**Kick-off: patrol robot for livestock farms**

A rental firm wants a wheeled outdoor inspection patrol robot to hire out to livestock farms, so that staff need not walk every lane to check the animals. Units move farm every few weeks, get shoved by cattle, and are run by people with ten minutes' instruction. We build 100 a year.

Getting about
- No wider than 600 mm; turns round in a 1,600 mm lane.
- At most 75 kg, for two people and a van ramp.
- At least 0.8 m/s; 10 % ramps; 20 mm door sills.
- Follows the magnetic strip already laid in the lanes, and sweeps at least 450 mm behind it.

Looking
- Carries a zoom and a thermal camera, already chosen: 0.5 kg together, each within 50 x 56 x 82 mm.
- Cameras at least 1,000 mm up, to see over pen walls.
- Looks all round without unwinding, and 75 degrees up and down. Returns to a stored view within 0.5 degrees.
- Rain must not blind it between visits.

Power
- Runs 6 hours at a mean 120 W.
- Charges at the firm's 48 V docks, whose two spring contacts stand 275 and 319 mm above the floor. Nothing may be live away from the dock.

Hard use
- IP54, in dusty barns and rainy yards.
- A 120 N push on the middle of the head does no damage.
- If it runs into a person or animal at full speed, it stops before a hard part reaches them. Emergency stop to ISO 13850, in reach of a standing adult.
- With a dead battery, one person can still wheel it away.
- The firm's fitter changes fuses and electronics with the mast in place.

We are a small sheet-metal and machining shop. At this volume there will be no injection moulds or press tools, and our welded frames come out about 1 mm off the drawing.

**Design reasoning**

**What the lanes ask of the wheels**

1. **Work at the mass limit.** 75 kg weighs 736 N.
   - A 10 % ramp with 4 % rolling drag takes 103 N, or 13 N·m at a 125 mm wheel radius.
   - A 20 mm sill under the two front wheels takes 368 N x 68 mm = 25 N·m.
   - Turning on the spot is the hardest. At friction 0.7, with the wheels 287 mm from the robot's middle, each side pushes 0.7 x 368 x 220/287 = 197 N, or 25 N·m a side.

2. **Four fixed wheels, steered by the speed difference of the two sides.** The wheels are 250 mm, on a 370 mm track and a 440 mm wheelbase. Two alternatives lose:
   - Car steering at 35 degrees sweeps a circle of about 2.5 m.
   - Two driven wheels and two 100 mm castors fail at the sill. The castors need 490 N of pull, and the driven wheels grip with 147 N on wet concrete (friction 0.4).

3. **One motor a side, with a toothed belt to the second wheel.** A right-angle reducer on its axle reaches 39 mm past the centre line, so two cannot share an axle line. I put one at the left rear and one at the right front, and the battery fits between them.
   - The 400 W motor gives 1.27 x 40 = 51 N·m before losses. The 40:1 reducer is rated at 40 N·m, against the 25 needed.
   - 3,000 rpm gives 75 rpm at the wheel, or 0.98 m/s.

4. **Axles as cartridges.** Each stub axle runs in two 6204 bearings in one turned housing, bolted to the tub's wall. The tyre's middle lies 7 mm from the middle of the outer bearing, so wheel load hardly bends the axle. Side scrub does: with the robot on two wheels, 258 N at the tread and 368 N of weight put 1.8 kN on the outer bearing. On a driven axle the inner one can get more: 1.68 kN of belt pull at peak torque and 480 N from the reducer make (1.68 x 54 + 0.48 x 87)/24 = 5.5 kN, against a static rating of about 6.5 kN.

5. **Reducers that need no aligning.** Each hangs on its axle by a hollow output. An arm with a polyurethane bush takes the reaction, 64 N·m / 134 mm = 480 N at peak, to a boss welded through a frame post. The bush's sleeve has 1 mm of play round its screw for weld scatter.

**A high eye on a short wheelbase**

6. **Weight low.** Braking at 0.4 g tips the robot if its centre of gravity is above 220/0.4 = 550 mm. The 48 V, 20 Ah battery therefore sits on the floor of a folded 3 mm tub, 73 mm above the ground.

7. **The mast stands on the frame, not on the shell.** Its load runs from plinth and deck through two channel beams, four self-adjusting levellers and two cross members to posts on the tub. The levellers' 6 mm of travel takes up the welds' scatter, which would otherwise rock the lid or open its seal. The push puts 120 x 685 mm = 82 N·m into the deck, and about 20 MPa into the beams.

8. **A folded, tapered box mast.** A 60 x 3 tube would carry the push too, at about 10 MPa. But it would stand in the middle of the plinth's 3 mm top, 85 mm from the nearest edge, and offers no flat for the stop button. The box lands 30 mm from the edges, has that flat, and hides the cables.

**Meeting an animal at full speed**

9. **A deep foam bumper.** Stopping from the motors' 0.98 m/s takes 15 mm to switch, 29 mm of delay and 123 mm of skid at friction 0.4: 167 mm. Down a 10 % ramp it would take 209. The robot has no tilt sensor, so the servo driver is set to 0.85 m/s at most everywhere: 15 + 26 + 123 = 164 mm down the ramp. The bumper yields 200 and stands 210 ahead of the rim band. Its underside rises forward, because a flat one at 45 mm would touch a 10 % ramp. It cuts forward drive only, so the robot can back off. A laser scanner and range finders should see most things first.

**Aiming two cameras in the rain**

10. **The same drive for pan and tilt.** A stepper, a 2:1 belt and a 50:1 worm give 100:1. Swinging an estimated 7 kg head to 40 degrees/s in 0.25 s takes about 0.3 N·m. The drive is rated at 5, for which the motor gives about 0.13 N·m of its 0.4 (40 % efficiency). The worm's 4.1 degree lead holds the aim without power. Direct drive would need a brake on each axis.

11. **Cables inside the joints.** A slip ring in the hollow pan spindle allows endless turning. The tilt shaft's 14 mm bore passes the pods' leads, so none hangs where an animal can pull it.

12. **A wiper on each window.** Without its own, the thermal camera would stay blind in rain until the next visit. The left wiper mirrors the right one, so that both park outward, clear of the centre housing. A hard carbon coating guards the germanium from grit under the blade.

**Strip, dock and dirt**

13. **Brush and contacts at the rear.** A 522 mm strip brush hangs on two uprights clamped in slots. It lifts 55 mm for transport, and an acetal ski guards it. Pockets behind the slots keep rain out of the body. Two copper strips on an insulating block meet the dock, and a blocking diode keeps them dead elsewhere.

14. **Rescue.** A key switch moves the brake coils to a capped socket, so that a 24 V pack frees the wheels. The pack sits in a latched case on the mast's back, and its 1.5 m lead reaches the socket from there. The firm charges it before each hire.

**Making a hundred a year**

- *Body, mast, tub:* 5052 sheet, laser cut, folded and welded. Bends and rolled corners replace pressed shapes.
- *Brush frame:* S235 sheet and tube, welded and coated.
- *Frame posts and cross members:* sawn 6063 tube.
- *Centre housing and pods:* sawn 6063 profile with screw lugs in the section, so only ends and holes are machined.
- *Pedestal and housing covers:* sand-cast A356, with draft and stock on the sealing faces.
- *Axles, hubs, housings, shafts:* turned, with related seats in one chucking where possible.
- *Charging block, slotted rear plate, wheel guard:* printed.
- *Bought:* wheels, motors, reducers, belts, bearings, battery, rescue pack, driver, computer, sensors, worm wheels, cameras, slip ring.

**Putting it together and getting back in**

1. Weld and coat the frames; fit the bumper.
2. Bolt in the axle cartridges; add pulleys, belts, drives and wheels.
3. Strap in the battery; fit the lower shell, the trays of electronics and the brush.
4. Screw the rescue pack to the mast; bolt the mast to the lid, and the lid to the levellers.
5. Build the head on the bench. It joins by one 17-pole plug and four M6 bolts.

Every unit on the trays stands under one of two hatches, each held by four screws.

**Check against the brief**

- Width 600: met, 522 at the brush.
- Turn in 1,600: met, 1,431 over the bumper's corners, turning about the wheels' middle.
- Mass 75 kg: to be weighed. The plan is 60, but the parts as drawn add up to about 69, and a wider tub, scanners and flap come on top.
- 0.8 m/s: met, 0.85 at the driver's limit.
- Ramps: met, 13 N·m of 80.
- Sills: met, with the ski 27 mm up. A brush lowered for wear uses up that gap, so the slots stop it after 5 mm, with 22 left.
- Magnetic strip: a bar sensor under the tub's front end; to be tested.
- Sweep 450: met, 522.
- Cameras: met; both fit the pods.
- Camera height: met. The windows stay above 1,060 even looking straight down.
- All round, 75 degrees: met, endless and 90.
- Return within 0.5 degrees: to be tested. Tooth play of 0.1 mm and bearing play of 0.08 mm at 31 mm radius make 0.33.
- Rain on windows: met. Each blade wipes from 17 to 68 mm off its pivot; the zoom window is clear from 18 to 66, and the thermal one from 25 to 59.
- 6 hours: met with a new, warm battery, 720 of 960 Wh. What age and frost leave has to be worked out from its maker's curves, and a larger one fitted if that is under 720.
- Dock: met, strips centred at 275 and 319, dead when away.
- IP54: to be tested.
- 120 N push: missed. The structure holds: 120 x 637 mm = 76 N·m at the mast's foot puts 450 N on a 220 mm edge, 30 mm inside the plinth's wall, and so about 41 MPa into its 3 mm top, of the 65 that 5052 keeps beside a weld. But at 60 kg the robot itself tips at 112 N fore and aft and 94 N sideways. Track and wheelbase must grow to 490 mm, and the tub by 120 mm in width, to keep each tyre beside its outer bearing: 589 x 245/1,155 = 125 N (144 at 69 kg). At 60 kg a centre of gravity 10 mm off the middle uses up that margin, so it must be measured. A wider track would cost lane width: 596 mm over the axle ends, and 1,461 to turn with the bumper as wide. On one pod, 120 N also puts 15 N·m on the pan gear, above the drive's 10 N·m peak. Its teeth hold: 480 N on one of them puts about 80 MPa into its root, and phosphor bronze yields at about 140.
- Soft stop: met forwards, on the level and down a 10 % ramp, for legs and whatever else meets the bumper's nose, 105 to 195 mm up. Something lower can slip under it, so a switching rubber flap must hang from the nose to 50 mm, just clear of a ramp's foot. A head held over the bumper is left to the scanner and range finders. Down that ramp 0.98 m/s would need 209 mm; the driver's limit of 0.85 m/s needs 164 of the bumper's 200. That is at friction 0.4; below about 0.33 the 200 run out, so braking must be measured on mucky concrete, and the bumper deepened if that is slicker. Missed in reverse, where only range finders watch, and for the flanks in a turn. Safety-rated laser scanners must stop it before contact there and over the bumper; their planes and fields, which must still let it turn in the lane and creep up to the dock, are to be worked out, and tested in dust and rain.
- Emergency stop: reach met, 848 mm up; conformity with ISO 13850 is to be tested.
- Dead battery: the brakes release only if a 24 V pack is at hand, so each robot carries one on its mast. Its 2 Ah hold the brakes' 0.6 A for 3 hours; the push through the reducers is to be tested.
- Electronics with mast in place: met. The battery is the trade-off: the lid must come off with its mast.
- Ten minutes' instruction: not shown; the steps have to be written down and tried on new users. The brush must be lifted by its rung; lifted at one end, it cocks in its guides.

The model below doesn't have the wider track and longer wheelbase, the flap or the safety scanners yet. Next:

1. Redraw tub, shell and bumper, move the brush back from the rear tyres and the charging block as far, so that the strips still reach the dock, and add up the mass again: holds up release.
2. Settle flap and scanners: holds up release.

design.py (build123d, millimetres) builds the pieces and their assembly, and ends with product, the parts list, where each made piece names the folder of its shop programs. Part 1 of 6:

FILE: design.py
"""Wheeled outdoor inspection patrol robot: skid-steer chassis, sheet body, mast and twin-pod pan-tilt head.

Origin on the ground under the mast; +y is forward, and the charging end faces -y.
"""

from functools import cache
from math import acos, asin, atan, atan2, cos, degrees, hypot, pi, radians, sin, tan

from build123d import *


# ---------------------------------------------------------------- standard sizes
PITCH = {2: 0.4, 3: 0.5, 4: 0.7, 5: 0.8, 6: 1, 8: 1.25, 16: 2}
CLEAR = {2: 2.4, 3: 3.4, 4: 4.5, 5: 5.5, 6: 6.6, 8: 9}
CAP_HEAD = {2: (3.8, 1.5), 3: (5.5, 2.5), 4: (7, 3), 5: (8.5, 4), 6: (10, 5), 8: (13, 6)}  # ISO 4762: head, key
BUTTON_HEAD = {3: (5.7, 1.65, 2), 4: (7.6, 2.2, 2.5), 5: (9.5, 2.75, 3), 6: (10.5, 3.3, 4)}  # ISO 7380: head, height, key
PAN_HEAD = {5: (9.5, 3.7), 8: (16, 6)}  # ISO 7045: head, height
SUNK_HEAD = 2.24  # ISO 10642: head over thread diameter
NUT = {4: (7, 3.2, 5), 5: (8, 4.7, 6.2), 6: (10, 5.2, 7), 8: (13, 6.8, 9.2), 16: (24, 14.8, 19.6)}  # flats, height, with insert
CLINCH = {4: (5.4, 7.9, 2), 5: (6.4, 8.7, 2), 6: (8.7, 11, 4)}  # shank, body, height
RIVET_NUT = {6: (9, 14), 8: (11, 16)}  # body, length
CLOSED_NUT_HEAD, CLOSED_NUT_L = (13, 2), 18  # closed-end rivet nut M6; the head with its sealing ring
LEVELLER_HEAD, LEVELLER_BODY = (18, 6), (11, 14)  # tolerance compensator M6; the head at the middle of its 6 mm of travel
CLIP_NUT, CLIP_NUT_HOLE = (10, 14, 0.6), 7  # M4: width, leg, strip; it floats in its hole
INSERT = {4: 6, 5: 8}  # length; the hole is 1 wider than the thread
STANDOFF_D, STANDOFF_H = 4.2, 12
WASHER_6, WASHER_8, WASHER_16, WIDE_WASHER_8 = (6.4, 17, 3), (8.4, 16, 1.6), (17, 30, 3), (8.4, 24, 2)  # DIN 7349; ISO 7089; ISO 7093
BONDED_SEAL = (5.7, 10, 1)  # for M5
B6204, B6805, B608, B609 = (20, 47, 14), (25, 37, 7), (8, 22, 7), (9, 24, 7)  # bore, outside, width
SKIN, PLATE = 2, 3  # the two usual sheet thicknesses
LEAD_IN, CENTRE_HOLE = 0.5, (3.5, 3)
EDGE_BREAK = 0.3  # on cut edges that a hand meets, before coating; small pieces are tumbled instead. Not drawn
TIGHT, SLIP = 0.01, 0.02  # on a shaft: k6 under a bearing, g6 under a hub
PRESS = 0.02  # off the reamed hole of an m6 dowel
TUBE, TUBE_WALL, TUBE_R = 25, 2, 2

# ---------------------------------------------------------------- chassis
WHEEL_D, TYRE_W, RIM_D = 250, 65, 150
TRACK, WHEELBASE = 370, 440
AXLE_Z = WHEEL_D / 2
TUB_W, TUB_L, TUB_Z, TUB_H, TUB_LIP, TUB_EAR = 292, 600, 70, 192, 30, 10
TUB_TOP, TUB_FLOOR, TUB_IN = TUB_Z + TUB_H, TUB_Z + PLATE, TUB_W / 2 - PLATE
LIP_X, LIP_SCREW_Y, MOUNT_Y = 162, (-100, 0, 100), (-285, -190, 190, 285)
PORTAL_Y, PORTAL_TOP, POST_L = 152, 435, 210  # mast frame
BEAM_X, BEAM_W, BEAM_L, BEAM_HOLE, DRIVER_HOLE = 115, 44, 350, 10, 12
POST_X, POST_Z, BEAM_Z = TUB_IN - TUBE / 2, PORTAL_TOP - TUBE - POST_L, PORTAL_TOP + LEVELLER_HEAD[1]

HOUSING_SPIGOT, HOUSING_FLANGE, HOUSING_BARREL, HOUSING_PCD = 56, (88, 10), 60, 72  # axle cartridge
HOUSING_L, HOUSING_LIP, HOUSING_MOUTH = 53, 4, 41
COLLAR_D, COLLAR_L = 26, 10
BEARING_X = (TUB_IN + HOUSING_LIP, TUB_IN + HOUSING_LIP + B6204[2] + COLLAR_L)
HUB_X = BEARING_X[1] + B6204[2]
CLIP_47, CLIP_37, CLIP_LUG = (49.5, 1.75, 40), (39, 1.5, 32.5), 6.4  # DIN 472: groove, thickness, inside; depth of the 47's lugs
CLIP_20 = (19, 1.2, 24.2, 4)  # DIN 471: groove, thickness, outside, depth of the lugs
AXLE_SEAL, PAN_SEAL, TILT_SEAL = (35, 47, 7), (30, 37, 4), (25, 32, 4)
HUB_L, HUB_NOSE, HUB_FLANGE, HUB_FACE, HUB_PILOT, WHEEL_PCD, WHEEL_DISC = 28, (28, 1.5), (76, 8), 22, 40, 58, 4
AXLE_THREAD, AXLE_THREAD_L, AXLE_RUN_OUT = 16, 26, 3
AXLE_KEY, KEY_SHORT, KEY_LONG = (6, 3.5, 2.8), 22, 32  # DIN 6885: width, depth in shaft, depth in hub
PULLEY_X, PULLEY_W, PULLEY_TEETH, PULLEY_D, BELT_W, BELT_BACK = 111, 26, 30, 75, 20, 2.3  # HTD 8M
# A pulley lies between a spacer on the bearing's inner ring and a circlip, 2.7 clear of the housing's screws
PULLEY_SPACER, PULLEY_PLAY, IDLE_AXLE_X = BEARING_X[0] - PULLEY_X - PULLEY_W, 0.3, 105
PULLEY_CLIP_X = PULLEY_X - PULLEY_PLAY - CLIP_20[1]
IDLER_D, IDLER_Z, IDLER_THROW = 72, 159, 5
DRIVE_AXLE_X, SLEEVE_D, SLEEVE_L, SLEEVE_SCREW = 72, 34, 22, 17  # a reducer hangs on its axle by its hollow output
REDUCER_X, REDUCER_PILOT, REDUCER_PCD, REDUCER_REACH, REDUCER_RISE, REDUCER_RATIO = 86, 40, 52, 95, 55, 40
SERVO, SERVO_L, SERVO_PILOT, SERVO_PCD, SERVO_SHAFT, SERVO_FLANGE = 60, 118, 50, 70, 14, 8
SERVO_SOCKETS = [(-9, 96), (9, 96), (0, 74)]  # power, encoder, brake
ARM_T, ARM_ENDS, ARM_BUSH, ANCHOR_Z = 10, (68, 36), (25, 15), 240  # torque arm
ARM_EYE = (ANCHOR_Z - AXLE_Z, WHEELBASE / 2 - PORTAL_Y)  # above the axle, and toward the middle
# An M8 screw at 20 N m clamps the bush's sleeve to a solid boss with 12.5 kN: 102 MPa in the sleeve, 53 on the boss, and 1.9 kN of grip against the arm's 480 N
ANCHOR_SLEEVE, ANCHOR_FLANGE = (10, 16), 2  # its wide bore takes up the weldment's scatter
ANCHOR_BOSS, ANCHOR_SPIGOT, ANCHOR_THREAD_L = 20, 16, 23
BUSH_X = REDUCER_X + (ARM_T - ARM_BUSH[1]) / 2
ANCHOR_BOSS_L = TUB_IN - BUSH_X - ARM_BUSH[1] - ANCHOR_FLANGE

BATTERY, BATTERY_POLE, BATTERY_PLUG_X, PAD_T, FOAM_SQUEEZE = (180, 260, 150), (50, -108), 75, 3, 1 / 3
STRAP_W, STRAP_Y, STRAP_FOOT, STRAP_SCREW_X, STRAP_T, CRADLE_RIM = 25, 70, 20, 102, 1.5, 25
GUIDE_SENSOR, GUIDE_Y, GUIDE_SCREW_X, LEAD_HOLE, DRAIN_Y = (170, 22, 30), 280, 70, 12, 165
BUMPER, BUMPER_Y, BUMPER_Z, BUMPER_CHIN = (500, 300, 150), 390, 45, 60
BUMPER_ARM_X, BUMPER_ARM_Z, BUMPER_ARM_H, BUMPER_FLANGE, TOW_HOLE, TOW_Y = 138, 115, 80, 36, 25, 360
BUMPER_SCREW_X, BUMPER_SCREW_OFF = 161, 25

MOUNT_D, MOUNT_H = 25, 40  # rubber mounts and trays
TRAY, TRAY_Y = (370, 175), 258
UNITS = {  # length, width, height, place on its tray, number of sockets, spans of its screws; these all stand under a hatch's opening
    "driver": (150, 100, 36, (-72, 0), 9, (110, 112)), "contactor": (44, 58, 44, (30, 41), 3, (0, 70)), "diode": (44, 58, 30, (30, -41), 2, (0, 70)),
    "fuse": (56, 30, 28, (97, 46), 3, (68, 0)), "precharge": (50, 16, 15, (97, 73), 2, (62, 0)), "converter": (70, 88, 30, (93, -26), 3, (50, 100)),
    "computer": (130, 108, 40, (-80, 16), 4, (100, 120)), "fuse block": (70, 30, 28, (-80, -68), 5, (82, 0)), "router": (100, 60, 26, (72, 52), 5, (112, 40))}
SOCKET, UNIT_FOOT = (12, 10, 6), (5, 2)  # foot: margin round the screws, thickness
POWER_UNITS, CONTROL_UNITS = ("driver", "contactor", "diode", "fuse", "precharge", "converter"), ("computer", "fuse block", "router")
CONTROL_BOARD, CONTROL_BOARD_AT, HEAD_BOARD, BOARD_INSET, BOARD_T = (120, 84), (72, -36), (100, 84), 6, 1.6
CONTROL_PLUGS = {"supply": (-43, -33), "head": (-26, -35), "contactor": (-7, -35), "driver": (10, -35), "battery": (26, -35), "computer": (39, -35),
                 "range 1": (-43, 35), "range 2": (-31, 35), "marker": (-19, 35), "range 3": (-7, 35), "range 4": (5, 35), "bumper": (20, 35), "guide": (38, 35),
                 "stop": (53, 12), "sounder": (53, -16)}
HEAD_PLUGS = {"supply": (0, 35), "pan": (24, 35), "pan home": (-22, 35), "tilt": (-4, -35), "tilt home": (43, 16), "left pod": (-43, -14), "right pod": (-43, 0), "right wiper": (-26, -35), "left wiper": (-15, -35)}

# ---------------------------------------------------------------- body
BODY_W, BODY_REAR, BODY_R = 500, -395, 70
BODY_L = 870
BODY_FRONT, BODY_MID = BODY_REAR + BODY_L, BODY_REAR + BODY_L / 2
SHELL_Z, SHELL_H = 227, 170
BAND_Z, BAND_H, BAND_GAP, BAND_SCREW_X, BAND_SCREW_Y = 378, 25, 1.5, (-158, 0, 158), (85, 320)  # the outer screws stand clear of the slot covers
BAND_SCREW_Z, LEDGE_TOP = BAND_Z + BAND_H / 2, BAND_Z + BAND_H
LID_W, LID_L, LID_R, DECK_Z, DECK_ROUND = 480, 770, 60, 470, 1.5
TAPE_W, LID_TAPE, HATCH_TAPE = 8, 6, 3  # foam, squeezed by a third
LID_H = DECK_Z - SKIN - LEDGE_TOP
HATCH, HATCH_R, HATCH_Y = (344, 254), 18, 245
HATCHWAY, HATCHWAY_OFF, HATCHWAY_R = (280, 198), 4, 10  # the opening under a hatch
TONGUE_W, TONGUE_FOOT, TONGUE_REACH, TONGUE_ANGLE = 170, 20, 8, 15
HATCH_SCREWS = [(-160, 4), (-77, -113), (77, -113), (160, 4)]
HATCH_Z = DECK_Z + CLOSED_NUT_HEAD[1]
SLOT_X, SLOT_W, SLOT_Z = 129, 9, (310.5, 376)  # the lower end stops a worn brush's clamp screws 5 down, with the skid still 22 up
GUIDE, GUIDE_H = (42, 21), 130  # the pocket behind each slot
SONAR_X, SONAR_Z, SONAR_HOLE, SONAR_D = 52, 362, 24, 18
BLOCK, BLOCK_FACE, BLOCK_RIM, BLOCK_H, BLOCK_Z = (230, 100), (144, 68), 4, 18, 297
BLOCK_SCREW_X, BLOCK_BORE, BLOCK_GROOVE = 52, (13, 6), (190, 1.5, 4, 5)  # groove: length, width, depth, off centre
STRIP, STRIP_T, STRIP_SUNK, STRIP_OFF, STUD_HOLE = (136, 20), 4, 2.5, 22, 11
STUD_POCKET, RING_LUG = (10, 5.5), (10, 1, 5.5, 18)  # lug: ring, thickness, barrel, reach
BACKING, BACKING_T, BACKING_Z = (150, 116), 10, 323
SCREW_SEAL_D, SONAR_SEAL_D, SEAL_POCKET = 16, 30, PAD_T * (1 - FOAM_SQUEEZE)  # foam washers
NICHE, NICHE_H, PANEL_PITCH, PANEL_HOLE = (198, 28), 60, 48, 22.3  # in the nose, for main switch, sounder, brake release and its socket
FRONT_SONARS = [(s * 140, 290) for s in (-1, 1)]
LIDAR, LIDAR_Y, LIDAR_HOLES, AERIAL_AT = 60, 430, 44, (-140, 428)
BRUSH_LEAD_AT, BUMPER_LEAD_AT, LEAD_OFF = (-20, -372), (-100, BUMPER_Y - 20), 2.2

# ---------------------------------------------------------------- mast
PLINTH, PLINTH_H, PLINTH_R, PLINTH_ROUND, PLINTH_OPENING = (280, 230), 48, 8, 2, (196, 146)
PLINTH_SCREWS = [(x, y) for x in (-BEAM_X, BEAM_X) for y in (-90, 0, 90)]
MAST_FOOT, MAST_TOP, MAST_H, MAST_R = (220, 170), (122, 122), 484, 7
MAST_Z, MAST_HOLE = DECK_Z + PLINTH_H, 40
STOP_Z = 330  # stop button up the mast's front
PACK, PACK_FOOT, PACK_SPAN, PACK_Z = (100, 90, 45), (130, 3), (80, 110), 260  # rescue pack up its back: case; foot's height, thickness; span of its screws
FLANGE, FLANGE_T, FLANGE_R, FLANGE_HOLE = (160, 195), 4, 8, 80
FLANGE_BOLTS = [(x, y) for x in (-68, 68) for y in (-82, 82)]
TARGET_W, TARGET_H, TARGET_FOOT, TARGET_CROWN, TARGET_Z, TARGET_RIM = 184, 204, 62, 13, 476, 2.5
WINDOW, WINDOW_Z, WINDOW_LAND = (26, 99), 87, 3
TARGET_SCREW_X, TARGET_SCREW_OFF = 60, 10

# ---------------------------------------------------------------- brush
UPRIGHT, UPRIGHT_Z, UPRIGHT_L, UPRIGHT_WALL, CLAMP_Z = (40, 20), 78, 258, 2, 315
HANGER_Y = BODY_REAR + SKIN
RUNG, RUNG_Z = 20, 150
CROSS_PLATE, CROSS_PLATE_Z, CROSS_BOLT_Z = (312, 60), 68, 92
CARRIER, CARRIER_Z, CARRIER_END = (514, 43, 36), 41, (25, 20)
SKID, SKID_ANGLE, SKID_HEEL, SKID_SCREWS = (500, 45, 14), 30, 3, [(s * 220, -3) for s in (-1, 1)]
HOLDER_L, HOLDER_Z, HOLDER_H, HOLDER_BOX, HOLDER_WALL = 522, 30, 36, (9, 18), 1.5
WAVE_START, WAVE_RUN, WAVE_ANGLE, WAVE_R = 44, 84, 16, 170
WAVE_DEPTH = WAVE_RUN * tan(radians(WAVE_ANGLE)) - WAVE_R * (1 / cos(radians(WAVE_ANGLE)) - 1)
HOLDER_SCREW_X, HOLDER_SCREW_Z = (-248, 0, 248), 59
SPARE_HOLES, SPARE_HOLE_D = (134, 153, 172, 234), 4.5  # along the holder, from its middle
STAY_L, STAY_W, STAY_SCREW_X = 50, 14, (149, 168)
TUFTS, TUFT_TRAIL = 104, (12, 44)
PICKUP_AT, PICKUP_D, PICKUP_L, TAB, TAB_Z = (-33, -413), 12, 38, (26, 30), 76

# ---------------------------------------------------------------- head
PEDESTAL_Z, PEDESTAL_FLANGE, PEDESTAL_H, PEDESTAL_W, PEDESTAL_BAND = MAST_Z + MAST_H + FLANGE_T, 9, 63, (122, 114, 111), (10, 1)  # band: height, step
PEDESTAL_FLAT, PEDESTAL_R = 30, 10  # less deep than wide, so that steeply tilted pods pan 11 clear of its corners
PEDESTAL_WALL, PEDESTAL_ROOF, PEDESTAL_HOLE, CAST_R = 6, 12, 20, 3
GRIP_COLLAR, GRIP_SEAT, PLUG_D, PLUG_L, SOCKET_L = (26, 2), (27, 2.2), 15, 40, 43
CASE, CASE_D, CASE_WALL, CASE_BEVEL, CASE_R, CASE_LUG, CASE_Z = (146, 160), 110, 6, 8, 8, (16, 7.5), 1075
CASE_MID = CASE_Z + CASE[1] / 2
COVER_FACE, COVER_H, COVER_RIM, COVER_SEAT, COVER_WALL, THIN_GASKET = (122, 128), 19, 3, 4.5, 4, 1
COVER_LINE, COVER_LINE_Z = 0.8, 56
COVER_ROOM, COVER_BOSS = ((134, 146, 22), (116, 122, 14)), (10, 6)
COVER_SCREWS = [(x, z) for x in (-57, 57) for z in (-72, 72)]
SEAM = THIN_GASKET * (1 - 0.2)  # EPDM of 50 Shore A, squeezed by a fifth
TILT_Z, TILT_POSE = 1166, 4

# Pan and tilt share one drive. Its heights count inward from the outer face of the wall that carries it
BOSS_D, BOSS_FLANGE, BOSS_PCD = 44, (66, 4), 54
PAN_BEARING_Z, TILT_BEARING_Z, PAN_LIP = (3, 20), 20, (33, 2)
SPRING_WASHER, SPRING_ROOM = (32, B6805[1], 0.4), 1.5
# A 609 fixes the worm both ways against its 320 N of thrust: a nut clamps the inner ring, and the motor plate the outer one, which stands proud of the yoke. The 608 floats.
WORM_PROUD, WORM_ROOM = 0.15, 1
WORM_THREAD, WORM_RELIEF, WORM_NUT, WORM_TAIL_D = (8, 1, 4.5), (6.5, 2), (13, 4), 6  # thread: diameter, pitch, length; relief: diameter, width; nut: flats, height
SHOULDER_D, LONG_SPACER = 28.5, 10
MODULE, GEAR_TEETH, GEAR_D, GEAR_W, GEAR_HUB, GEAR_Z, BACKLASH = 1.25, 50, 66.5, 12, 6, 33, 0.1
WORM_PD, WORM_L, WORM_NECK, WORM_TAIL, TAIL_CENTRE = 17.5, 24, 11, 54, (2.3, 2)
WORM_LEAD, LEAD_ANGLE = pi * MODULE, degrees(atan(MODULE / WORM_PD))
WORM_Y, WORM_Z = (MODULE * GEAR_TEETH + WORM_PD) / 2, GEAR_Z + GEAR_W / 2
GEAR_KEY, GEAR_KEY_L = (5, 3, 2.3), 10
GAP_EASE = 7  # the hobbed gaps follow an arc this much wider than the worm
LUG_R, LUG_D, LUG_L = 26, 4, 30
STOP_R, STOP_D, STOP_L, TILT_RANGE, OVERTRAVEL = 30, 12, 25, 90, 3
YOKE, YOKE_CHEEK, YOKE_BASE, YOKE_MOUTH, PLATE_MOUTH = (64, 28, 49), 10, 8, 18, 20
YOKE_DOWELS, YOKE_DOWEL_L = (-14, 14), 12
YOKE_FEET = (-(YOKE[0] - YOKE_CHEEK) / 2, (YOKE[0] - YOKE_CHEEK) / 2)
YOKE_SCREWS = [(y, z) for y in (-10, 10) for z in (-17, 12)]  # about the worm's axis
WORM_BEARING_X = (-YOKE[0] / 2 - WORM_PROUD, YOKE[0] / 2 - YOKE_CHEEK)
STEPPER, STEPPER_L, STEPPER_HOLES, STEPPER_PILOT, STEPPER_SHAFT, STEPPER_OFF = 42, 40, 31, 22, 5, 39.5  # NEMA 17
GT2_SMALL, GT2_LARGE, GT2_X, GT2_L, GT2_HUB = 20, 40, 38, 16, 12.5
HOME_SENSOR, HOME_FROM, HOME_SCREW_Y = (12, 27, 8), 23, (-38, -45.5)
FOOT_D, FOOT_T, FOOT_PCD, SPINDLE_BORE, LOCKNUT = 56, 6, 44, 16, (38, 7)
FOOT_Z = PEDESTAL_Z + PEDESTAL_H - FOOT_T - CASE_Z
SPINDLE_TOP = GEAR_Z + GEAR_W + LOCKNUT[1]
ROTOR_D, ROTOR_FLATS, ROTOR_TOP = 8, 6, 61
SHAFT_L, SHAFT_BORE, SHAFT_END, SHAFT_PORT = 191, 14, 22, (-32, 14)  # port: place, diameter; it passes the leads' plugs
POD_KEY, POD_KEY_L, POD_KEY_X, SHOULDER_EDGE = (3, 1.8, 1.4), 10, 89, 0.3
BUSH = (10, 0.2, 7)  # in the port: bore, interference, length
GUARD_R, GUARD_WALL, GUARD_FRONT, GUARD_TOP = 38, 2, 22, GEAR_Z + GEAR_W + 4  # the hood over the pan wheel
GUARD_FEET, GUARD_BOSS, GUARD_POST_AT = [(-30, -30), (30, -30)], 12, (17, -24)
LOOP_CLIP, LOOP_CLIP_TAB, LOOP_CLIP_Z = (8, 12, 9), (12, 1.2), 87  # DIN 3016: bore, outside, width; the tab's reach and thickness
ARCH_H = 42  # above the clip: 100 of free lead, of which full up-tilt takes 85
VENT, VENT_AT = (6, 10, 5), (-44, -16)  # thread, flats, height; in the floor, sheltered by the pedestal

POD_X, POD_W, POD_TOP, POD_BOTTOM, POD_SHOULDER, POD_KNEE, POD_KEEL = 124, 92, 49, -46, 25, -29, 54
POD_L, POD_WALL, POD_LUG, POD_ROUND = 184, 3.5, 3.5, 3
POD_SCREWS = [(x, z) for x in (-40, 40) for z in (-24, 24)]
REAR_CAP_T, FRONT_CAP_T, CAP_BEVEL, CAP_GRIP = 12, 10, 1.5, 3.5
POD_HUB_D, POD_HUB_L, POD_HUB_PCD, POD_PILOT, POD_SPOT = 40, 14, 34, 27, (8, 1)
POD_SEAT = POD_X - POD_W / 2
# A hub's keyway ends in a plain socket, where an O-ring on the shaft seals: squeezed by a fifth, it fills three quarters of its groove
POD_SOCKET, POD_MOUTH, POD_RING, POD_GROOVE = (25.1, 5), (25.8, 1), (22.5, 1.5), (22.7, 2)  # each a diameter and a width
POD_STOP, POD_RING_X = POD_SEAT + POD_SOCKET[1], POD_SEAT + POD_SOCKET[1] / 2
LENS_Z, GLASS_D, GERMANIUM_D, PANE_T, PANE_LAP, CAMERA_L = 8, 56, 42, 3, 4, 82
SHELF, SHELF_T, SHELF_Z, SHELF_DROP, SHELF_NOTCH = (56, 96), 3, -20, 19, 22
SHELF_SCREWS, SHELF_THREAD_L = [(-20, -33), (20, -33)], 6
CAMERA_SCREWS = [(x, -back) for x in (-15, 15) for back in (30, 60)]
WIPER_Z, WIPER_CHIN, WIPER_PARK, WIPER_SWEEP = -34, 16, 14, 120
WIPER_HUB, WIPER_TAIL, WIPER_W, WIPER_T, WIPER_LIFT, WIPER_SHAFT, WIPER_HOLES = 14, 16, 6, 6, 3, 3, 11
BLADE_FROM, BLADE_TO, BLADE_BAR, BLADE_PRESS = 17, 68, (5, 4), 0.4  # the window is clear from 18 to 66 off the pivot
LEAF_T, LEAF_PAD, LEAF_FREE = 0.5, 13, 3.5  # bent 3.5 degrees further, the arm presses with 1.4 N over 2 mm
BLADE_MID = (BLADE_FROM + BLADE_TO) / 2
HUB_SCREWS, BLADE_SCREWS = [(s * 4.5, 0) for s in (-1, 1)], [(BLADE_MID + s * 3, 0) for s in (-1, 1)]
PARK_PIN_AT, PARK_PIN_L, PARK_PIN_DEPTH, SHAFT_D_CUT = 12.5, 14, 6, 0.5

UP, DOWN = (Align.CENTER, Align.CENTER, Align.MIN), (Align.CENTER, Align.CENTER, Align.MAX)
SIDES = (-1, 1)


# ================================================================ features
def face_at(origin, normal, x_dir=None):
    """The plane through origin that looks along normal."""
    return Plane(origin=origin, x_dir=x_dir or ((0, 1, 0) if abs(normal[0]) == 1 else (1, 0, 0)), z_dir=normal)


def circle_of(pcd, count=4, start=45):
    return [(pcd / 2 * cos(radians(start + 360 * k / count)), pcd / 2 * sin(radians(start + 360 * k / count))) for k in range(count)]


def corners_of(length, width, inset=0):
    return [(sx * (length / 2 - inset), sy * (width / 2 - inset)) for sx in SIDES for sy in SIDES]


def holes(plane, points, d, depth):
    """Plain holes, or threads at their major diameter, into the face that lies in plane."""
    with Locations(plane), Locations(*points):
        Cylinder(d / 2, depth, align=DOWN, mode=Mode.SUBTRACT)


def blind_threads(plane, points, d, depth):
    """Tapped holes with three pitches of tap drill under the thread."""
    holes(plane, points, d, depth)
    holes(plane, points, d - PITCH[d], depth + 3 * PITCH[d])


def sunk_holes(plane, points, d, depth):
    """Clearance holes, countersunk for ISO 10642."""
    holes(plane, points, CLEAR[d], depth)
    with Locations(plane), Locations(*points):
        Cone(d / 2, SUNK_HEAD * d / 2, (SUNK_HEAD - 1) * d / 2, align=DOWN, mode=Mode.SUBTRACT)


def turned(points, mode=Mode.ADD):
    """A body of revolution about z, from (diameter, z) points."""
    with BuildSketch(Plane.XZ) as section:
        Polygon(*[(d / 2, z) for d, z in points], align=None)
    revolve(section.sketch, Axis.Z, mode=mode)


def ring(inside, outside, height, edge=0.0, z=0.0):
    """A plain ring, with its edges broken by edge."""
    top = z + height
    if edge:
        turned([(inside + 2 * edge, z), (outside - 2 * edge, z), (outside, z + edge), (outside, top - edge),
                (outside - 2 * edge, top), (inside + 2 * edge, top), (inside, top - edge), (inside, z + edge)])
    else:
        turned([(inside, z), (outside, z), (outside, top), (inside, top)])


def bent(points, t, r):
    """Section of sheet t thick, lying left of the path through points, with inside radius r at each corner."""
    path = [Vector(p) for p in points]
    normals = [(b - a).normalized().rotate(Axis.Z, 90) for a, b in zip(path, path[1:])]
    back = [p + (a + b) * (t / (1 + a.dot(b))) for p, a, b in zip(path, normals[:1] + normals, normals + normals[-1:])]
    with BuildSketch() as section:
        Polygon(*path, *back[::-1], align=None)
        for p, q, a, b in zip(path[1:], back[1:], normals, normals[1:]):
            for corner, radius in zip((q, p) if a.cross(b).Z > 0 else (p, q), (r, r + t)):
                fillet(section.vertices().sort_by_distance(corner)[0], radius)
    return section.sketch


def horseshoe(width, leg, t, outer_r):
    """Section of a wall that opens toward +y; the outside of its end lies on y = 0."""
    return bent([(-width / 2, leg), (-width / 2, 0), (width / 2, 0), (width / 2, leg)], t, outer_r - t)


def bevelled(length, width, bevel, r=0):
    with BuildSketch() as outline:
        Rectangle(length, width)
        chamfer(outline.vertices(), bevel)
        if r:
            fillet(outline.vertices(), r)
    return outline.sketch


def box_tube(width, depth, wall, length):
    """Hollow section along z from 0."""
    with BuildSketch() as section:
        RectangleRounded(width, depth, TUBE_R + wall / 2)
        RectangleRounded(width - 2 * wall, depth - 2 * wall, TUBE_R - wall / 2, mode=Mode.SUBTRACT)
    extrude(section.sketch, length)


def key_seat(key, shaft_d, z, length, side=(0, 1, 0)):
    """A round-ended seat in one side of a shaft along z."""
    with BuildSketch(face_at(Vector(0, 0, z) + Vector(side) * (shaft_d / 2 - key[1]), side, (0, 0, 1))) as seat:
        SlotOverall(length, key[0])
    extrude(seat.sketch, key[0], mode=Mode.SUBTRACT)


def keyway(key, bore, length):
    """A keyway in the +y side of a bore along z."""
    Box(key[0], bore / 2 + key[2], 2 * length, align=(Align.CENTER, Align.MIN, Align.CENTER), mode=Mode.SUBTRACT)


def hexagon(flats, z, height, mode=Mode.ADD):
    with BuildSketch(Plane.XY.offset(z)) as outline:
        RegularPolygon(flats / 2, 6, major_radius=False)
    extrude(outline.sketch, height, mode=mode)


def band_holes(z, d):
    """The screw holes round one half of the rim band, at height z of a horseshoe."""
    with Locations(*band_seats(z, PLATE + BAND_GAP)):
        Cylinder(d / 2, 3 * PLATE, align=DOWN, mode=Mode.SUBTRACT)


def clip_nut_seats():
    """Holes for the band's clip nuts in one half of the shell, and notches that let them lie flush with its rim."""
    width, _, t = CLIP_NUT
    band_holes(BAND_SCREW_Z - SHELL_Z, CLIP_NUT_HOLE)
    with Locations(*[seat.origin for seat in band_seats(SHELL_H, -SKIN / 2)]):
        Box(width + 1, width + 1, t, align=DOWN, mode=Mode.SUBTRACT)


def band_seats(z, proud):
    """Outward planes at the band's screws, proud of the shell's outside."""
    return ([face_at((x, -proud, z), (0, -1, 0)) for x in BAND_SCREW_X]
            + [face_at((s * (BODY_W / 2 + proud), y, z), (s, 0, 0)) for s in SIDES for y in BAND_SCREW_Y])


# ================================================================ chassis
def lip_holes():
    return [(s * LIP_X, y) for s in SIDES for y in (*LIP_SCREW_Y, *MOUNT_Y)]


def strap_holes():
    return [(s * STRAP_SCREW_X, e * STRAP_Y) for s in SIDES for e in SIDES]


def drains():
    return [(0, e * DRAIN_Y) for e in SIDES]


def make_tub():
    """Floor, both side plates and their top flanges in one folded sheet."""
    side, lip, under = TUB_W / 2, TUB_W / 2 + TUB_LIP, TUB_H - PLATE
    with BuildPart() as tub:
        extrude(Plane.XZ * bent([(-lip, under), (-side, under), (-side, 0), (side, 0), (side, under), (lip, under)], PLATE, PLATE), TUB_L / 2, both=True)
        for s in SIDES:
            for e in SIDES:
                wall = face_at((s * side, e * WHEELBASE / 2, AXLE_Z - TUB_Z), (s, 0, 0))
                holes(wall, [(0, 0)], HOUSING_SPIGOT + 0.3, PLATE)
                holes(wall, circle_of(HOUSING_PCD), CLEAR[6], PLATE)
            holes(face_at((s * side, 0, IDLER_Z - TUB_Z), (s, 0, 0)), [(IDLER_THROW, 0)], 8.4, PLATE)
        holes(Plane.XY.offset(TUB_H), lip_holes(), CLINCH[6][0], PLATE)
        floor = Plane.XY.offset(PLATE)
        holes(floor, strap_holes(), CLINCH[6][0], PLATE)
        holes(floor, [(s * GUIDE_SCREW_X, GUIDE_Y) for s in SIDES], CLEAR[4], PLATE)
        holes(floor, [(0, GUIDE_Y), *drains()], LEAD_HOLE, PLATE)
    return tub.part


def make_tub_end():
    """Lies on the tub's cut end; its ears close the corners between the top bends and the shell's floor."""
    with BuildPart() as end:
        with BuildSketch() as outline:
            Rectangle(TUB_W, TUB_H, align=(Align.CENTER, Align.MIN))
            with Locations((0, TUB_H)):
                Rectangle(TUB_W + 2 * TUB_EAR, TUB_EAR, align=(Align.CENTER, Align.MAX))
            fillet(outline.vertices().group_by(Axis.Y)[1], PLATE)
            fillet(outline.vertices().group_by(Axis.Y)[0], 2 * PLATE)
        extrude(amount=SKIN)
    return end.part


def make_bumper_arm():
    """Stands out from the tub's front end, next to its wall; z = 0 is its middle. The large hole takes a tow strap."""
    root = TUB_L / 2 + SKIN
    with BuildPart() as arm:
        section = bent([(BUMPER_ARM_X + BUMPER_FLANGE, BUMPER_Y), (BUMPER_ARM_X, BUMPER_Y), (BUMPER_ARM_X, root)], PLATE, PLATE)
        extrude(section, BUMPER_ARM_H / 2, both=True)
        holes(face_at((BUMPER_ARM_X + PLATE, TOW_Y, 0), (1, 0, 0)), [(0, 0)], TOW_HOLE, PLATE)
        holes(face_at((BUMPER_SCREW_X, BUMPER_Y, 0), (0, 1, 0)), [(0, s * BUMPER_SCREW_OFF) for s in SIDES], 7.5, PLATE)
    return arm.part


def make_frame_post():
    with BuildPart() as post:
        box_tube(TUBE, TUBE, TUBE_WALL, POST_L)
    return post.part


def make_anchor_post():
    with BuildPart() as post:
        add(make_frame_post())
        holes(face_at((TUBE / 2, 0, ANCHOR_Z - POST_Z), (1, 0, 0)), [(0, 0)], ANCHOR_SPIGOT + 0.2, TUBE)
    return post.part


def make_anchor_boss():
    """Runs through a post, and is welded to both its walls. Its thread is blind, so the tub's wall stays shut."""
    c, top = LEAD_IN, ANCHOR_BOSS_L
    with BuildPart() as boss:
        turned([(0, 0), (ANCHOR_SPIGOT - 2 * c, 0), (ANCHOR_SPIGOT, c), (ANCHOR_SPIGOT, TUBE), (ANCHOR_BOSS, TUBE), (ANCHOR_BOSS, top), (0, top)])
        blind_threads(Plane.XY.offset(top), [(0, 0)], 8, ANCHOR_THREAD_L)
    return boss.part


def make_anchor_sleeve():
    """Carries a torque arm's bush, and shuts it in between its flange and the screw's washer."""
    (bore, d), c, top = ANCHOR_SLEEVE, SHOULDER_EDGE, ANCHOR_FLANGE + ARM_BUSH[1]
    with BuildPart() as sleeve:
        turned([(bore, 0), (ARM_BUSH[0], 0), (ARM_BUSH[0], ANCHOR_FLANGE), (d, ANCHOR_FLANGE), (d, top - 3 * c), (d - 2 * c, top), (bore, top)])
    return sleeve.part


def make_cross_member():
    with BuildPart() as member:
        box_tube(TUBE, TUBE, TUBE_WALL, 2 * TUB_IN)
        holes(face_at((0, TUBE / 2, TUB_IN), (0, 1, 0), (0, 0, 1)), [(s * BEAM_X, 0) for s in SIDES], LEVELLER_BODY[0], TUBE_WALL)
    return member.part


def make_bearing_housing():
    """Two 6204 bearings, their circlip and the lip seal all go into one bore."""
    bore, c, (flange_d, flange_t) = B6204[1], LEAD_IN, HOUSING_FLANGE
    with BuildPart() as housing:
        turned([(HOUSING_MOUTH, 0), (HOUSING_SPIGOT - 2 * c, 0), (HOUSING_SPIGOT, c), (HOUSING_SPIGOT, PLATE), (flange_d - 2 * c, PLATE),
                (flange_d, PLATE + c), (flange_d, PLATE + flange_t - c), (flange_d - 2 * c, PLATE + flange_t), (HOUSING_BARREL, PLATE + flange_t),
                (HOUSING_BARREL, HOUSING_L - c), (HOUSING_BARREL - 2 * c, HOUSING_L), (bore + 2 * c, HOUSING_L), (bore, HOUSING_L - c),
                (bore, HOUSING_LIP), (HOUSING_MOUTH, HOUSING_LIP)])
        with Locations((0, 0, HUB_X - TUB_IN)):
            Cylinder(CLIP_47[0] / 2, CLIP_47[1] + 0.1, align=UP, mode=Mode.SUBTRACT)
        holes(Plane.XY.offset(PLATE + flange_t), circle_of(HOUSING_PCD), 6, flange_t)
    return housing.part


def axle_keys(start):
    """Middle and length of the hub's key, the pulley's and, on a drive axle, the reducer's, from the robot's centre line."""
    keys = [(HUB_X + HUB_L / 2 - 0.5, KEY_SHORT), (PULLEY_X + PULLEY_W / 2, KEY_SHORT), ((DRIVE_AXLE_X + REDUCER_X + SLEEVE_L) / 2, KEY_LONG)]
    return [key for key in keys if key[0] > start]


def axle(start):
    """A stub axle whose inner end is start from the centre line; z counts from that line."""
    d, c, lead = B6204[0], LEAD_IN, 0.75 * PITCH[AXLE_THREAD]
    slip, tight, shoulder, collar = d - SLIP, d + TIGHT, HUB_X + HUB_L - 1, BEARING_X[0] + B6204[2]
    end, groove_end = shoulder + AXLE_THREAD_L, PULLEY_CLIP_X + CLIP_20[1] + 0.1
    with BuildPart() as shaft:
        turned([(0, start + CENTRE_HOLE[1]), (CENTRE_HOLE[0], start), (slip - 2 * c, start), (slip, start + c),
                (slip, PULLEY_CLIP_X), (CLIP_20[0], PULLEY_CLIP_X), (CLIP_20[0], groove_end), (slip, groove_end), (slip, BEARING_X[0] - 1), (tight, BEARING_X[0]), (tight, collar),
                (COLLAR_D, collar), (COLLAR_D, BEARING_X[1]), (tight, BEARING_X[1]), (tight, HUB_X - 1), (slip, HUB_X), (slip, shoulder - c),
                (slip - 2 * c, shoulder), (AXLE_THREAD, shoulder), (AXLE_THREAD, end - lead),
                (AXLE_THREAD - 2 * lead, end), (CENTRE_HOLE[0], end), (0, end - CENTRE_HOLE[1])])
        for middle, length in axle_keys(start):
            key_seat(AXLE_KEY, d, middle, length)
    return shaft.part


def make_drive_axle():
    return axle(DRIVE_AXLE_X)


def make_idle_axle():
    return axle(IDLE_AXLE_X)


def make_pulley_spacer():
    with BuildPart() as spacer:
        ring(B6204[0] + 0.1, COLLAR_D, PULLEY_SPACER)
    return spacer.part


def make_wheel_hub():
    bore, c, boss, (nose_d, nose_l), (flange_d, flange_t) = B6204[0], LEAD_IN, AXLE_SEAL[0], HUB_NOSE, HUB_FLANGE
    with BuildPart() as hub:
        turned([(bore + 2 * c, 0), (nose_d, 0), (nose_d, nose_l), (boss - 2, nose_l), (boss, nose_l + 2), (boss, HUB_FACE - flange_t),
                (flange_d - 2 * c, HUB_FACE - flange_t), (flange_d, HUB_FACE - flange_t + c), (flange_d, HUB_FACE - c), (flange_d - 2 * c, HUB_FACE),
                (HUB_PILOT - 0.1, HUB_FACE), (HUB_PILOT - 0.1, HUB_L - c), (HUB_PILOT - 0.1 - 2 * c, HUB_L), (bore, HUB_L), (bore, c)])
        keyway(AXLE_KEY, bore, HUB_L)
        holes(Plane.XY.offset(HUB_FACE), circle_of(WHEEL_PCD), 8, flange_t)
    return hub.part


def make_torque_arm():
    """Takes a reducer's torque from its face, on z = 0, to a bush on the frame's post."""
    with BuildPart() as arm:
        with BuildSketch():
            (large, small), reach = [d / 2 for d in ARM_ENDS], hypot(*ARM_EYE)
            flank, turn = degrees(acos((large - small) / reach)), degrees(atan2(ARM_EYE[1], ARM_EYE[0]))
            rim = lambda r, angle: Vector(r, 0).rotate(Axis.Z, turn + angle)
            with BuildLine():
                ThreePointArc(rim(large, flank), rim(large, 180), rim(large, -flank))
                ThreePointArc(*[Vector(ARM_EYE) + rim(small, angle) for angle in (flank, 0, -flank)])
                for s in SIDES:
                    Line(rim(large, s * flank), Vector(ARM_EYE) + rim(small, s * flank))
            make_face()
        extrude(amount=ARM_T)
        face = Plane.XY.offset(ARM_T)
        holes(face, [(0, 0)], REDUCER_PILOT + 0.5, ARM_T)
        holes(face, circle_of(REDUCER_PCD), CLEAR[5], ARM_T)
        holes(face, [ARM_EYE], ARM_BUSH[0], ARM_T)
    return arm.part


def make_battery_cradle():
    end = BATTERY[1] / 2 + STRAP_T + 2
    with BuildPart() as cradle:
        extrude(Plane.YZ * bent([(-end, CRADLE_RIM), (-end, 0), (end, 0), (end, CRADLE_RIM)], STRAP_T, STRAP_T), BATTERY[0] / 2 + STRAP_FOOT + 1, both=True)
        holes(Plane.XY.offset(STRAP_T), strap_holes(), 7, STRAP_T)
    return cradle.part


def make_battery_strap():
    side, top = BATTERY[0] / 2 + 0.5, BATTERY[2] + PAD_T * (1 - FOAM_SQUEEZE)
    foot = side + STRAP_FOOT
    with BuildPart() as strap:
        extrude(Plane.XZ * bent([(-foot, 0), (-side, 0), (-side, top), (side, top), (side, 0), (foot, 0)], STRAP_T, STRAP_T), STRAP_W / 2, both=True)
        holes(Plane.XY.offset(STRAP_T), [(s * STRAP_SCREW_X, 0) for s in SIDES], 7.5, STRAP_T)
    return strap.part


def foot_holes(name):
    return sorted(set(corners_of(*UNITS[name][5])))


def unit_holes(*names):
    """Where the screws of these bought units stand on their tray."""
    return [(UNITS[n][3][0] + x, UNITS[n][3][1] + y) for n in names for x, y in foot_holes(n)]


def standoff_holes():
    return [(CONTROL_BOARD_AT[0] + x, CONTROL_BOARD_AT[1] + y) for x, y in corners_of(*CONTROL_BOARD, BOARD_INSET)]


def tray(end, units, standoffs=()):
    with BuildPart() as plate:
        with BuildSketch():
            RectangleRounded(*TRAY, 10)
        extrude(amount=PLATE)
        top = Plane.XY.offset(PLATE)
        holes(top, [(s * LIP_X, y - end * TRAY_Y) for s in SIDES for y in MOUNT_Y if y * end > 0], CLEAR[6], PLATE)
        holes(top, unit_holes(*units), CLINCH[4][0], PLATE)
        if standoffs:
            holes(top, standoffs, STANDOFF_D, PLATE)
    return plate.part


def make_power_tray():
    return tray(-1, POWER_UNITS)


def make_control_tray():
    return tray(1, CONTROL_UNITS, standoff_holes())


def board(size):
    with BuildPart() as bare:
        with BuildSketch():
            Rectangle(*size)
            with Locations(*corners_of(*size, BOARD_INSET)):
                Circle(1.6, mode=Mode.SUBTRACT)
        extrude(amount=BOARD_T)
    return bare.part


def make_control_board():
    return board(CONTROL_BOARD)


def make_head_board():
    return board(HEAD_BOARD)


# ================================================================ lower shell and lid
def make_shell_rear():
    with BuildPart() as shell:
        extrude(horseshoe(BODY_W, BODY_L / 2, SKIN, BODY_R), SHELL_H)
        clip_nut_seats()
        wall = Plane.XZ.shift_origin((0, 0, -SHELL_Z))
        with BuildSketch(wall):
            with Locations(*[(s * SLOT_X, sum(SLOT_Z) / 2) for s in SIDES]):
                SlotCenterToCenter(SLOT_Z[1] - SLOT_Z[0], SLOT_W, rotation=90)
        extrude(amount=-SKIN, mode=Mode.SUBTRACT)
        holes(wall, [(s * SONAR_X, SONAR_Z) for s in SIDES], SONAR_HOLE, SKIN)
        holes(wall, [(s * BLOCK_SCREW_X, BLOCK_Z) for s in SIDES], CLEAR[5], SKIN)
        holes(wall, [(0, BLOCK_Z + s * STRIP_OFF) for s in SIDES], STUD_HOLE, SKIN)
    return shell.part


def make_shell_front():
    with BuildPart() as shell:
        extrude(horseshoe(BODY_W, BODY_L / 2, SKIN, BODY_R), SHELL_H)
        clip_nut_seats()
        wall = Plane.XZ.shift_origin((0, 0, -SHELL_Z))
        with BuildSketch(wall):
            with Locations((0, TUB_TOP + SKIN + NICHE_H / 2)):
                RectangleRounded(NICHE[0], NICHE_H, SKIN)
        extrude(amount=-SKIN, mode=Mode.SUBTRACT)
        holes(wall, FRONT_SONARS, SONAR_D + 0.4, SKIN)
    return shell.part


def make_shell_floor():
    """Closes the shell over the wheels, and leaves the tub open."""
    with BuildPart() as floor:
        with BuildSketch():
            with Locations((0, BODY_MID)):
                RectangleRounded(BODY_W - 2 * SKIN - 0.4, BODY_L - 2 * SKIN - 0.4, BODY_R - SKIN)
            RectangleRounded(2 * TUB_IN + 4, TUB_L - 2 * SKIN, 5, mode=Mode.SUBTRACT)
            with Locations(*[(s * SLOT_X, HANGER_Y) for s in SIDES]):
                RectangleRounded(GUIDE[0], 2 * GUIDE[1], SKIN, mode=Mode.SUBTRACT)
        extrude(amount=SKIN)
        holes(Plane.XY.offset(SKIN), lip_holes(), 7.5, SKIN)
        holes(Plane.XY.offset(SKIN), [BRUSH_LEAD_AT, BUMPER_LEAD_AT], LEAD_HOLE, SKIN)
    return floor.part


def pocket_wall(width, depth, height):
    """A channel that stands on the shell's floor, against the inside of a wall on y = 0."""
    side, back = width / 2 + SKIN, depth + SKIN
    extrude(bent([(side, 0), (side, back), (-side, back), (-side, 0)], SKIN, SKIN), height)


def pocket_roof(width, depth):
    with BuildPart() as roof:
        with BuildSketch() as outline:
            Rectangle(width + 2 * SKIN, depth + SKIN, align=(Align.CENTER, Align.MIN))
            fillet(outline.vertices().group_by(Axis.Y)[-1], 2 * SKIN)
        extrude(amount=SKIN)
    return roof.part


def make_slot_cover():
    """Guides an upright, and keeps the rain that enters its slot out of the body."""
    with BuildPart() as cover:
        pocket_wall(*GUIDE, GUIDE_H)
    return cover.part


def make_slot_roof():
    return pocket_roof(*GUIDE)


def panel_holes():
    return [((k - 1.5) * PANEL_PITCH, NICHE_H / 2) for k in range(4)]


def make_switch_niche():
    """Sets the switches back, so that no knob stands out of the nose."""
    with BuildPart() as niche:
        pocket_wall(*NICHE, NICHE_H)
        holes(Plane.XZ.offset(-NICHE[1]), panel_holes(), PANEL_HOLE, SKIN)
    return niche.part


def make_niche_roof():
    return pocket_roof(*NICHE)


def make_charging_block():
    """Insulator for the two contact strips; z points away from the rear wall."""
    groove_l, groove_w, groove_depth, groove_off = BLOCK_GROOVE
    with BuildPart() as block:
        Box(*BLOCK, BLOCK_RIM, align=UP)
        with BuildSketch(Plane.XY.offset(BLOCK_RIM)):
            Rectangle(*BLOCK)
        with BuildSketch(Plane.XY.offset(BLOCK_H)):
            Rectangle(*BLOCK_FACE)
        loft()
        face = Plane.XY.offset(BLOCK_H)
        with BuildSketch(face):
            with Locations(*[(0, s * STRIP_OFF) for s in SIDES]):
                RectangleRounded(STRIP[0] + 0.6, STRIP[1] + 0.6, 3)
        extrude(amount=-STRIP_SUNK, mode=Mode.SUBTRACT)
        with Locations(face), Locations(*[(0, s * groove_off) for s in SIDES]):
            Box(groove_l, groove_w, groove_depth, align=DOWN, mode=Mode.SUBTRACT)
        holes(face, [(s * BLOCK_SCREW_X, 0) for s in SIDES], *BLOCK_BORE)
        holes(face, [(s * BLOCK_SCREW_X, 0) for s in SIDES] + [(0, s * STRIP_OFF) for s in SIDES], CLEAR[5], BLOCK_H)
        holes(face, corners_of(2 * BLOCK_SCREW_X, 2 * STRIP_OFF), 6, STRIP_SUNK + INSERT[5] + 2)
        holes(face.offset(-STRIP_SUNK), [(0, s * STRIP_OFF) for s in SIDES], *STUD_POCKET)  # for the nut that clamps a stud to its strip
    return block.part


def make_contact_strip():
    with BuildPart() as strip:
        with BuildSketch():
            RectangleRounded(*STRIP, 3)
        extrude(amount=STRIP_T)
        sunk_holes(Plane.XY.offset(STRIP_T), [(k * BLOCK_SCREW_X, 0) for k in (-1, 0, 1)], 5, STRIP_T)
    return strip.part


def make_backing_plate():
    """Behind the rear wall: insulates the charging studs, carries the range finders, and seals each hole with a foam washer."""
    with BuildPart() as plate:
        with BuildSketch():
            RectangleRounded(*BACKING, 6)
        extrude(amount=BACKING_T)
        face = Plane.XY.offset(BACKING_T).shift_origin((0, -BACKING_Z, BACKING_T))
        holes(face, [(s * SONAR_X, SONAR_Z) for s in SIDES], SONAR_D, BACKING_T)
        holes(face, backing_holes(), CLEAR[5], BACKING_T)
        holes(face, [(s * SONAR_X, SONAR_Z) for s in SIDES], SONAR_SEAL_D + 0.5, SEAL_POCKET)
        holes(face, backing_holes(), SCREW_SEAL_D + 0.5, SEAL_POCKET)
    return plate.part


def backing_holes():
    return [(s * BLOCK_SCREW_X, BLOCK_Z) for s in SIDES] + [(0, BLOCK_Z + s * STRIP_OFF) for s in SIDES]


def make_rim_band():
    proud = PLATE + BAND_GAP
    with BuildPart() as band:
        extrude(Pos(0, -proud) * horseshoe(BODY_W + 2 * proud, BODY_L / 2 + proud, PLATE, BODY_R + proud), BAND_H)
        for seat in band_seats(BAND_H / 2, proud):
            sunk_holes(seat, [(0, 0)], 4, PLATE)
    return band.part

def lid_outline(inset=0):
    with BuildSketch() as outline:
        Rectangle(LID_W - 2 * inset, LID_L - 2 * inset)
        fillet(outline.vertices().group_by(Axis.Y)[0], LID_R - inset)
    return outline.sketch


def make_ledge():
    """The step from the rim band to the lid's wall; at the nose it carries the scanner and the aerial."""
    with BuildPart() as ledge:
        with BuildSketch():
            with Locations((0, BODY_MID)):
                RectangleRounded(BODY_W + 2 * BAND_GAP - 0.2, BODY_L + 2 * BAND_GAP - 0.2, BODY_R + BAND_GAP)
        extrude(amount=SKIN)
        extrude(lid_outline(2 * SKIN), SKIN, mode=Mode.SUBTRACT)
        top = Plane.XY.offset(SKIN)
        holes(top, [(x, LIDAR_Y + y) for x, y in corners_of(LIDAR_HOLES, LIDAR_HOLES)], CLEAR[3], SKIN)
        holes(top, [(0, LIDAR_Y), AERIAL_AT], LEAD_HOLE + 0.3, SKIN)
    return ledge.part


def make_lid_wall():
    with BuildPart() as wall:
        extrude(horseshoe(LID_W, LID_L - SKIN, SKIN, LID_R), LID_H)
    return wall.part


def make_lid_front():
    with BuildPart() as front:
        Box(LID_W, LID_H, SKIN, align=UP)
    return front.part


def hatch_screws():
    return [(x, e * (HATCH_Y - y)) for e in SIDES for x, y in HATCH_SCREWS]


def deck_blank():
    with BuildPart() as deck:
        extrude(lid_outline(), SKIN)
        with BuildSketch():
            with Locations(*[(0, e * (HATCH_Y - HATCHWAY_OFF)) for e in SIDES]):
                RectangleRounded(*HATCHWAY, HATCHWAY_R)
        extrude(amount=SKIN, mode=Mode.SUBTRACT)
        top = Plane.XY.offset(SKIN)
        holes(top, hatch_screws(), RIVET_NUT[6][0], SKIN)
        holes(top, PLINTH_SCREWS, 7.5, SKIN)
        holes(top, [(0, 0)], MAST_HOLE, SKIN)
    return deck.part


def make_deck():
    with BuildPart() as deck:
        add(deck_blank())
        fillet(deck.faces().sort_by(Axis.Z)[-1].outer_wire().edges(), DECK_ROUND)
    return deck.part


def make_mast_beam():
    """A channel under the deck that takes the mast's load to the frame."""
    height = DECK_Z - SKIN - BEAM_Z
    with BuildPart() as beam:
        extrude(Plane.XZ * horseshoe(BEAM_W, height, PLATE, 2 * PLATE), BEAM_L / 2, both=True)
        holes(Plane.XY.offset(PLATE), [(0, e * PORTAL_Y) for e in SIDES], BEAM_HOLE, PLATE)
        holes(Plane.XY.offset(PLATE), [(0, y) for x, y in PLINTH_SCREWS if x > 0], DRIVER_HOLE, PLATE)
    return beam.part


def make_hatch():
    with BuildPart() as hatch:
        with BuildSketch():
            RectangleRounded(*HATCH, HATCH_R)
        extrude(amount=SKIN)
        holes(Plane.XY.offset(SKIN), HATCH_SCREWS, 7, SKIN)
    return hatch.part


def make_hatch_tongue():
    """Slides under the deck, and draws down the edge of the hatch that has no screws. The deck's edge lies on y = 0."""
    slope, under = tan(radians(TONGUE_ANGLE)), HATCH_Z - DECK_Z + SKIN
    with BuildPart() as tongue:
        section = bent([(TONGUE_REACH, -under - slope * TONGUE_REACH), (-under / slope, 0), (-under / slope - TONGUE_FOOT, 0)], SKIN, SKIN)
        extrude(Plane.YZ * section, TONGUE_W / 2, both=True)
    return tongue.part


# ================================================================ mast
def make_plinth_wall():
    """Half of the plinth's wall; z = 0 is its middle. The rear holes take screws, and the front ones their driver."""
    with BuildPart() as wall:
        extrude(horseshoe(PLINTH[1], PLINTH[0] / 2, PLATE, PLINTH_R), (PLINTH_H - PLATE) / 2, both=True)
        for e in SIDES:
            holes(face_at((e * PLINTH[1] / 2, PLINTH[0] / 2 - TARGET_SCREW_X, 0), (e, 0, 0)), [(0, s * TARGET_SCREW_OFF) for s in SIDES], CLEAR[4], PLATE)
    return wall.part


def plinth_blank():
    with BuildPart() as blank:
        with BuildSketch():
            RectangleRounded(*PLINTH, PLINTH_R)
            RectangleRounded(*PLINTH_OPENING, 10, mode=Mode.SUBTRACT)
        extrude(amount=PLATE)
    return blank.part


def make_plinth_top():
    with BuildPart() as top:
        add(plinth_blank())
        fillet(top.faces().sort_by(Axis.Z)[-1].outer_wire().edges(), PLINTH_ROUND)
    return top.part


def make_plinth_base():
    with BuildPart() as base:
        with BuildSketch():
            RectangleRounded(PLINTH[0] - 2 * PLATE - 0.4, PLINTH[1] - 2 * PLATE - 0.4, PLINTH_R - PLATE)
            RectangleRounded(*PLINTH_OPENING, 10, mode=Mode.SUBTRACT)
        extrude(amount=PLATE)
        holes(Plane.XY.offset(PLATE), PLINTH_SCREWS, CLINCH[6][0], PLATE)
    return base.part


def mast_face(z):
    """The outward plane of the mast's -y face, z above its foot."""
    lean = (MAST_FOOT[1] - MAST_TOP[1]) / 2 / MAST_H
    return face_at((0, lean * z - MAST_FOOT[1] / 2, z), (0, -1, lean))
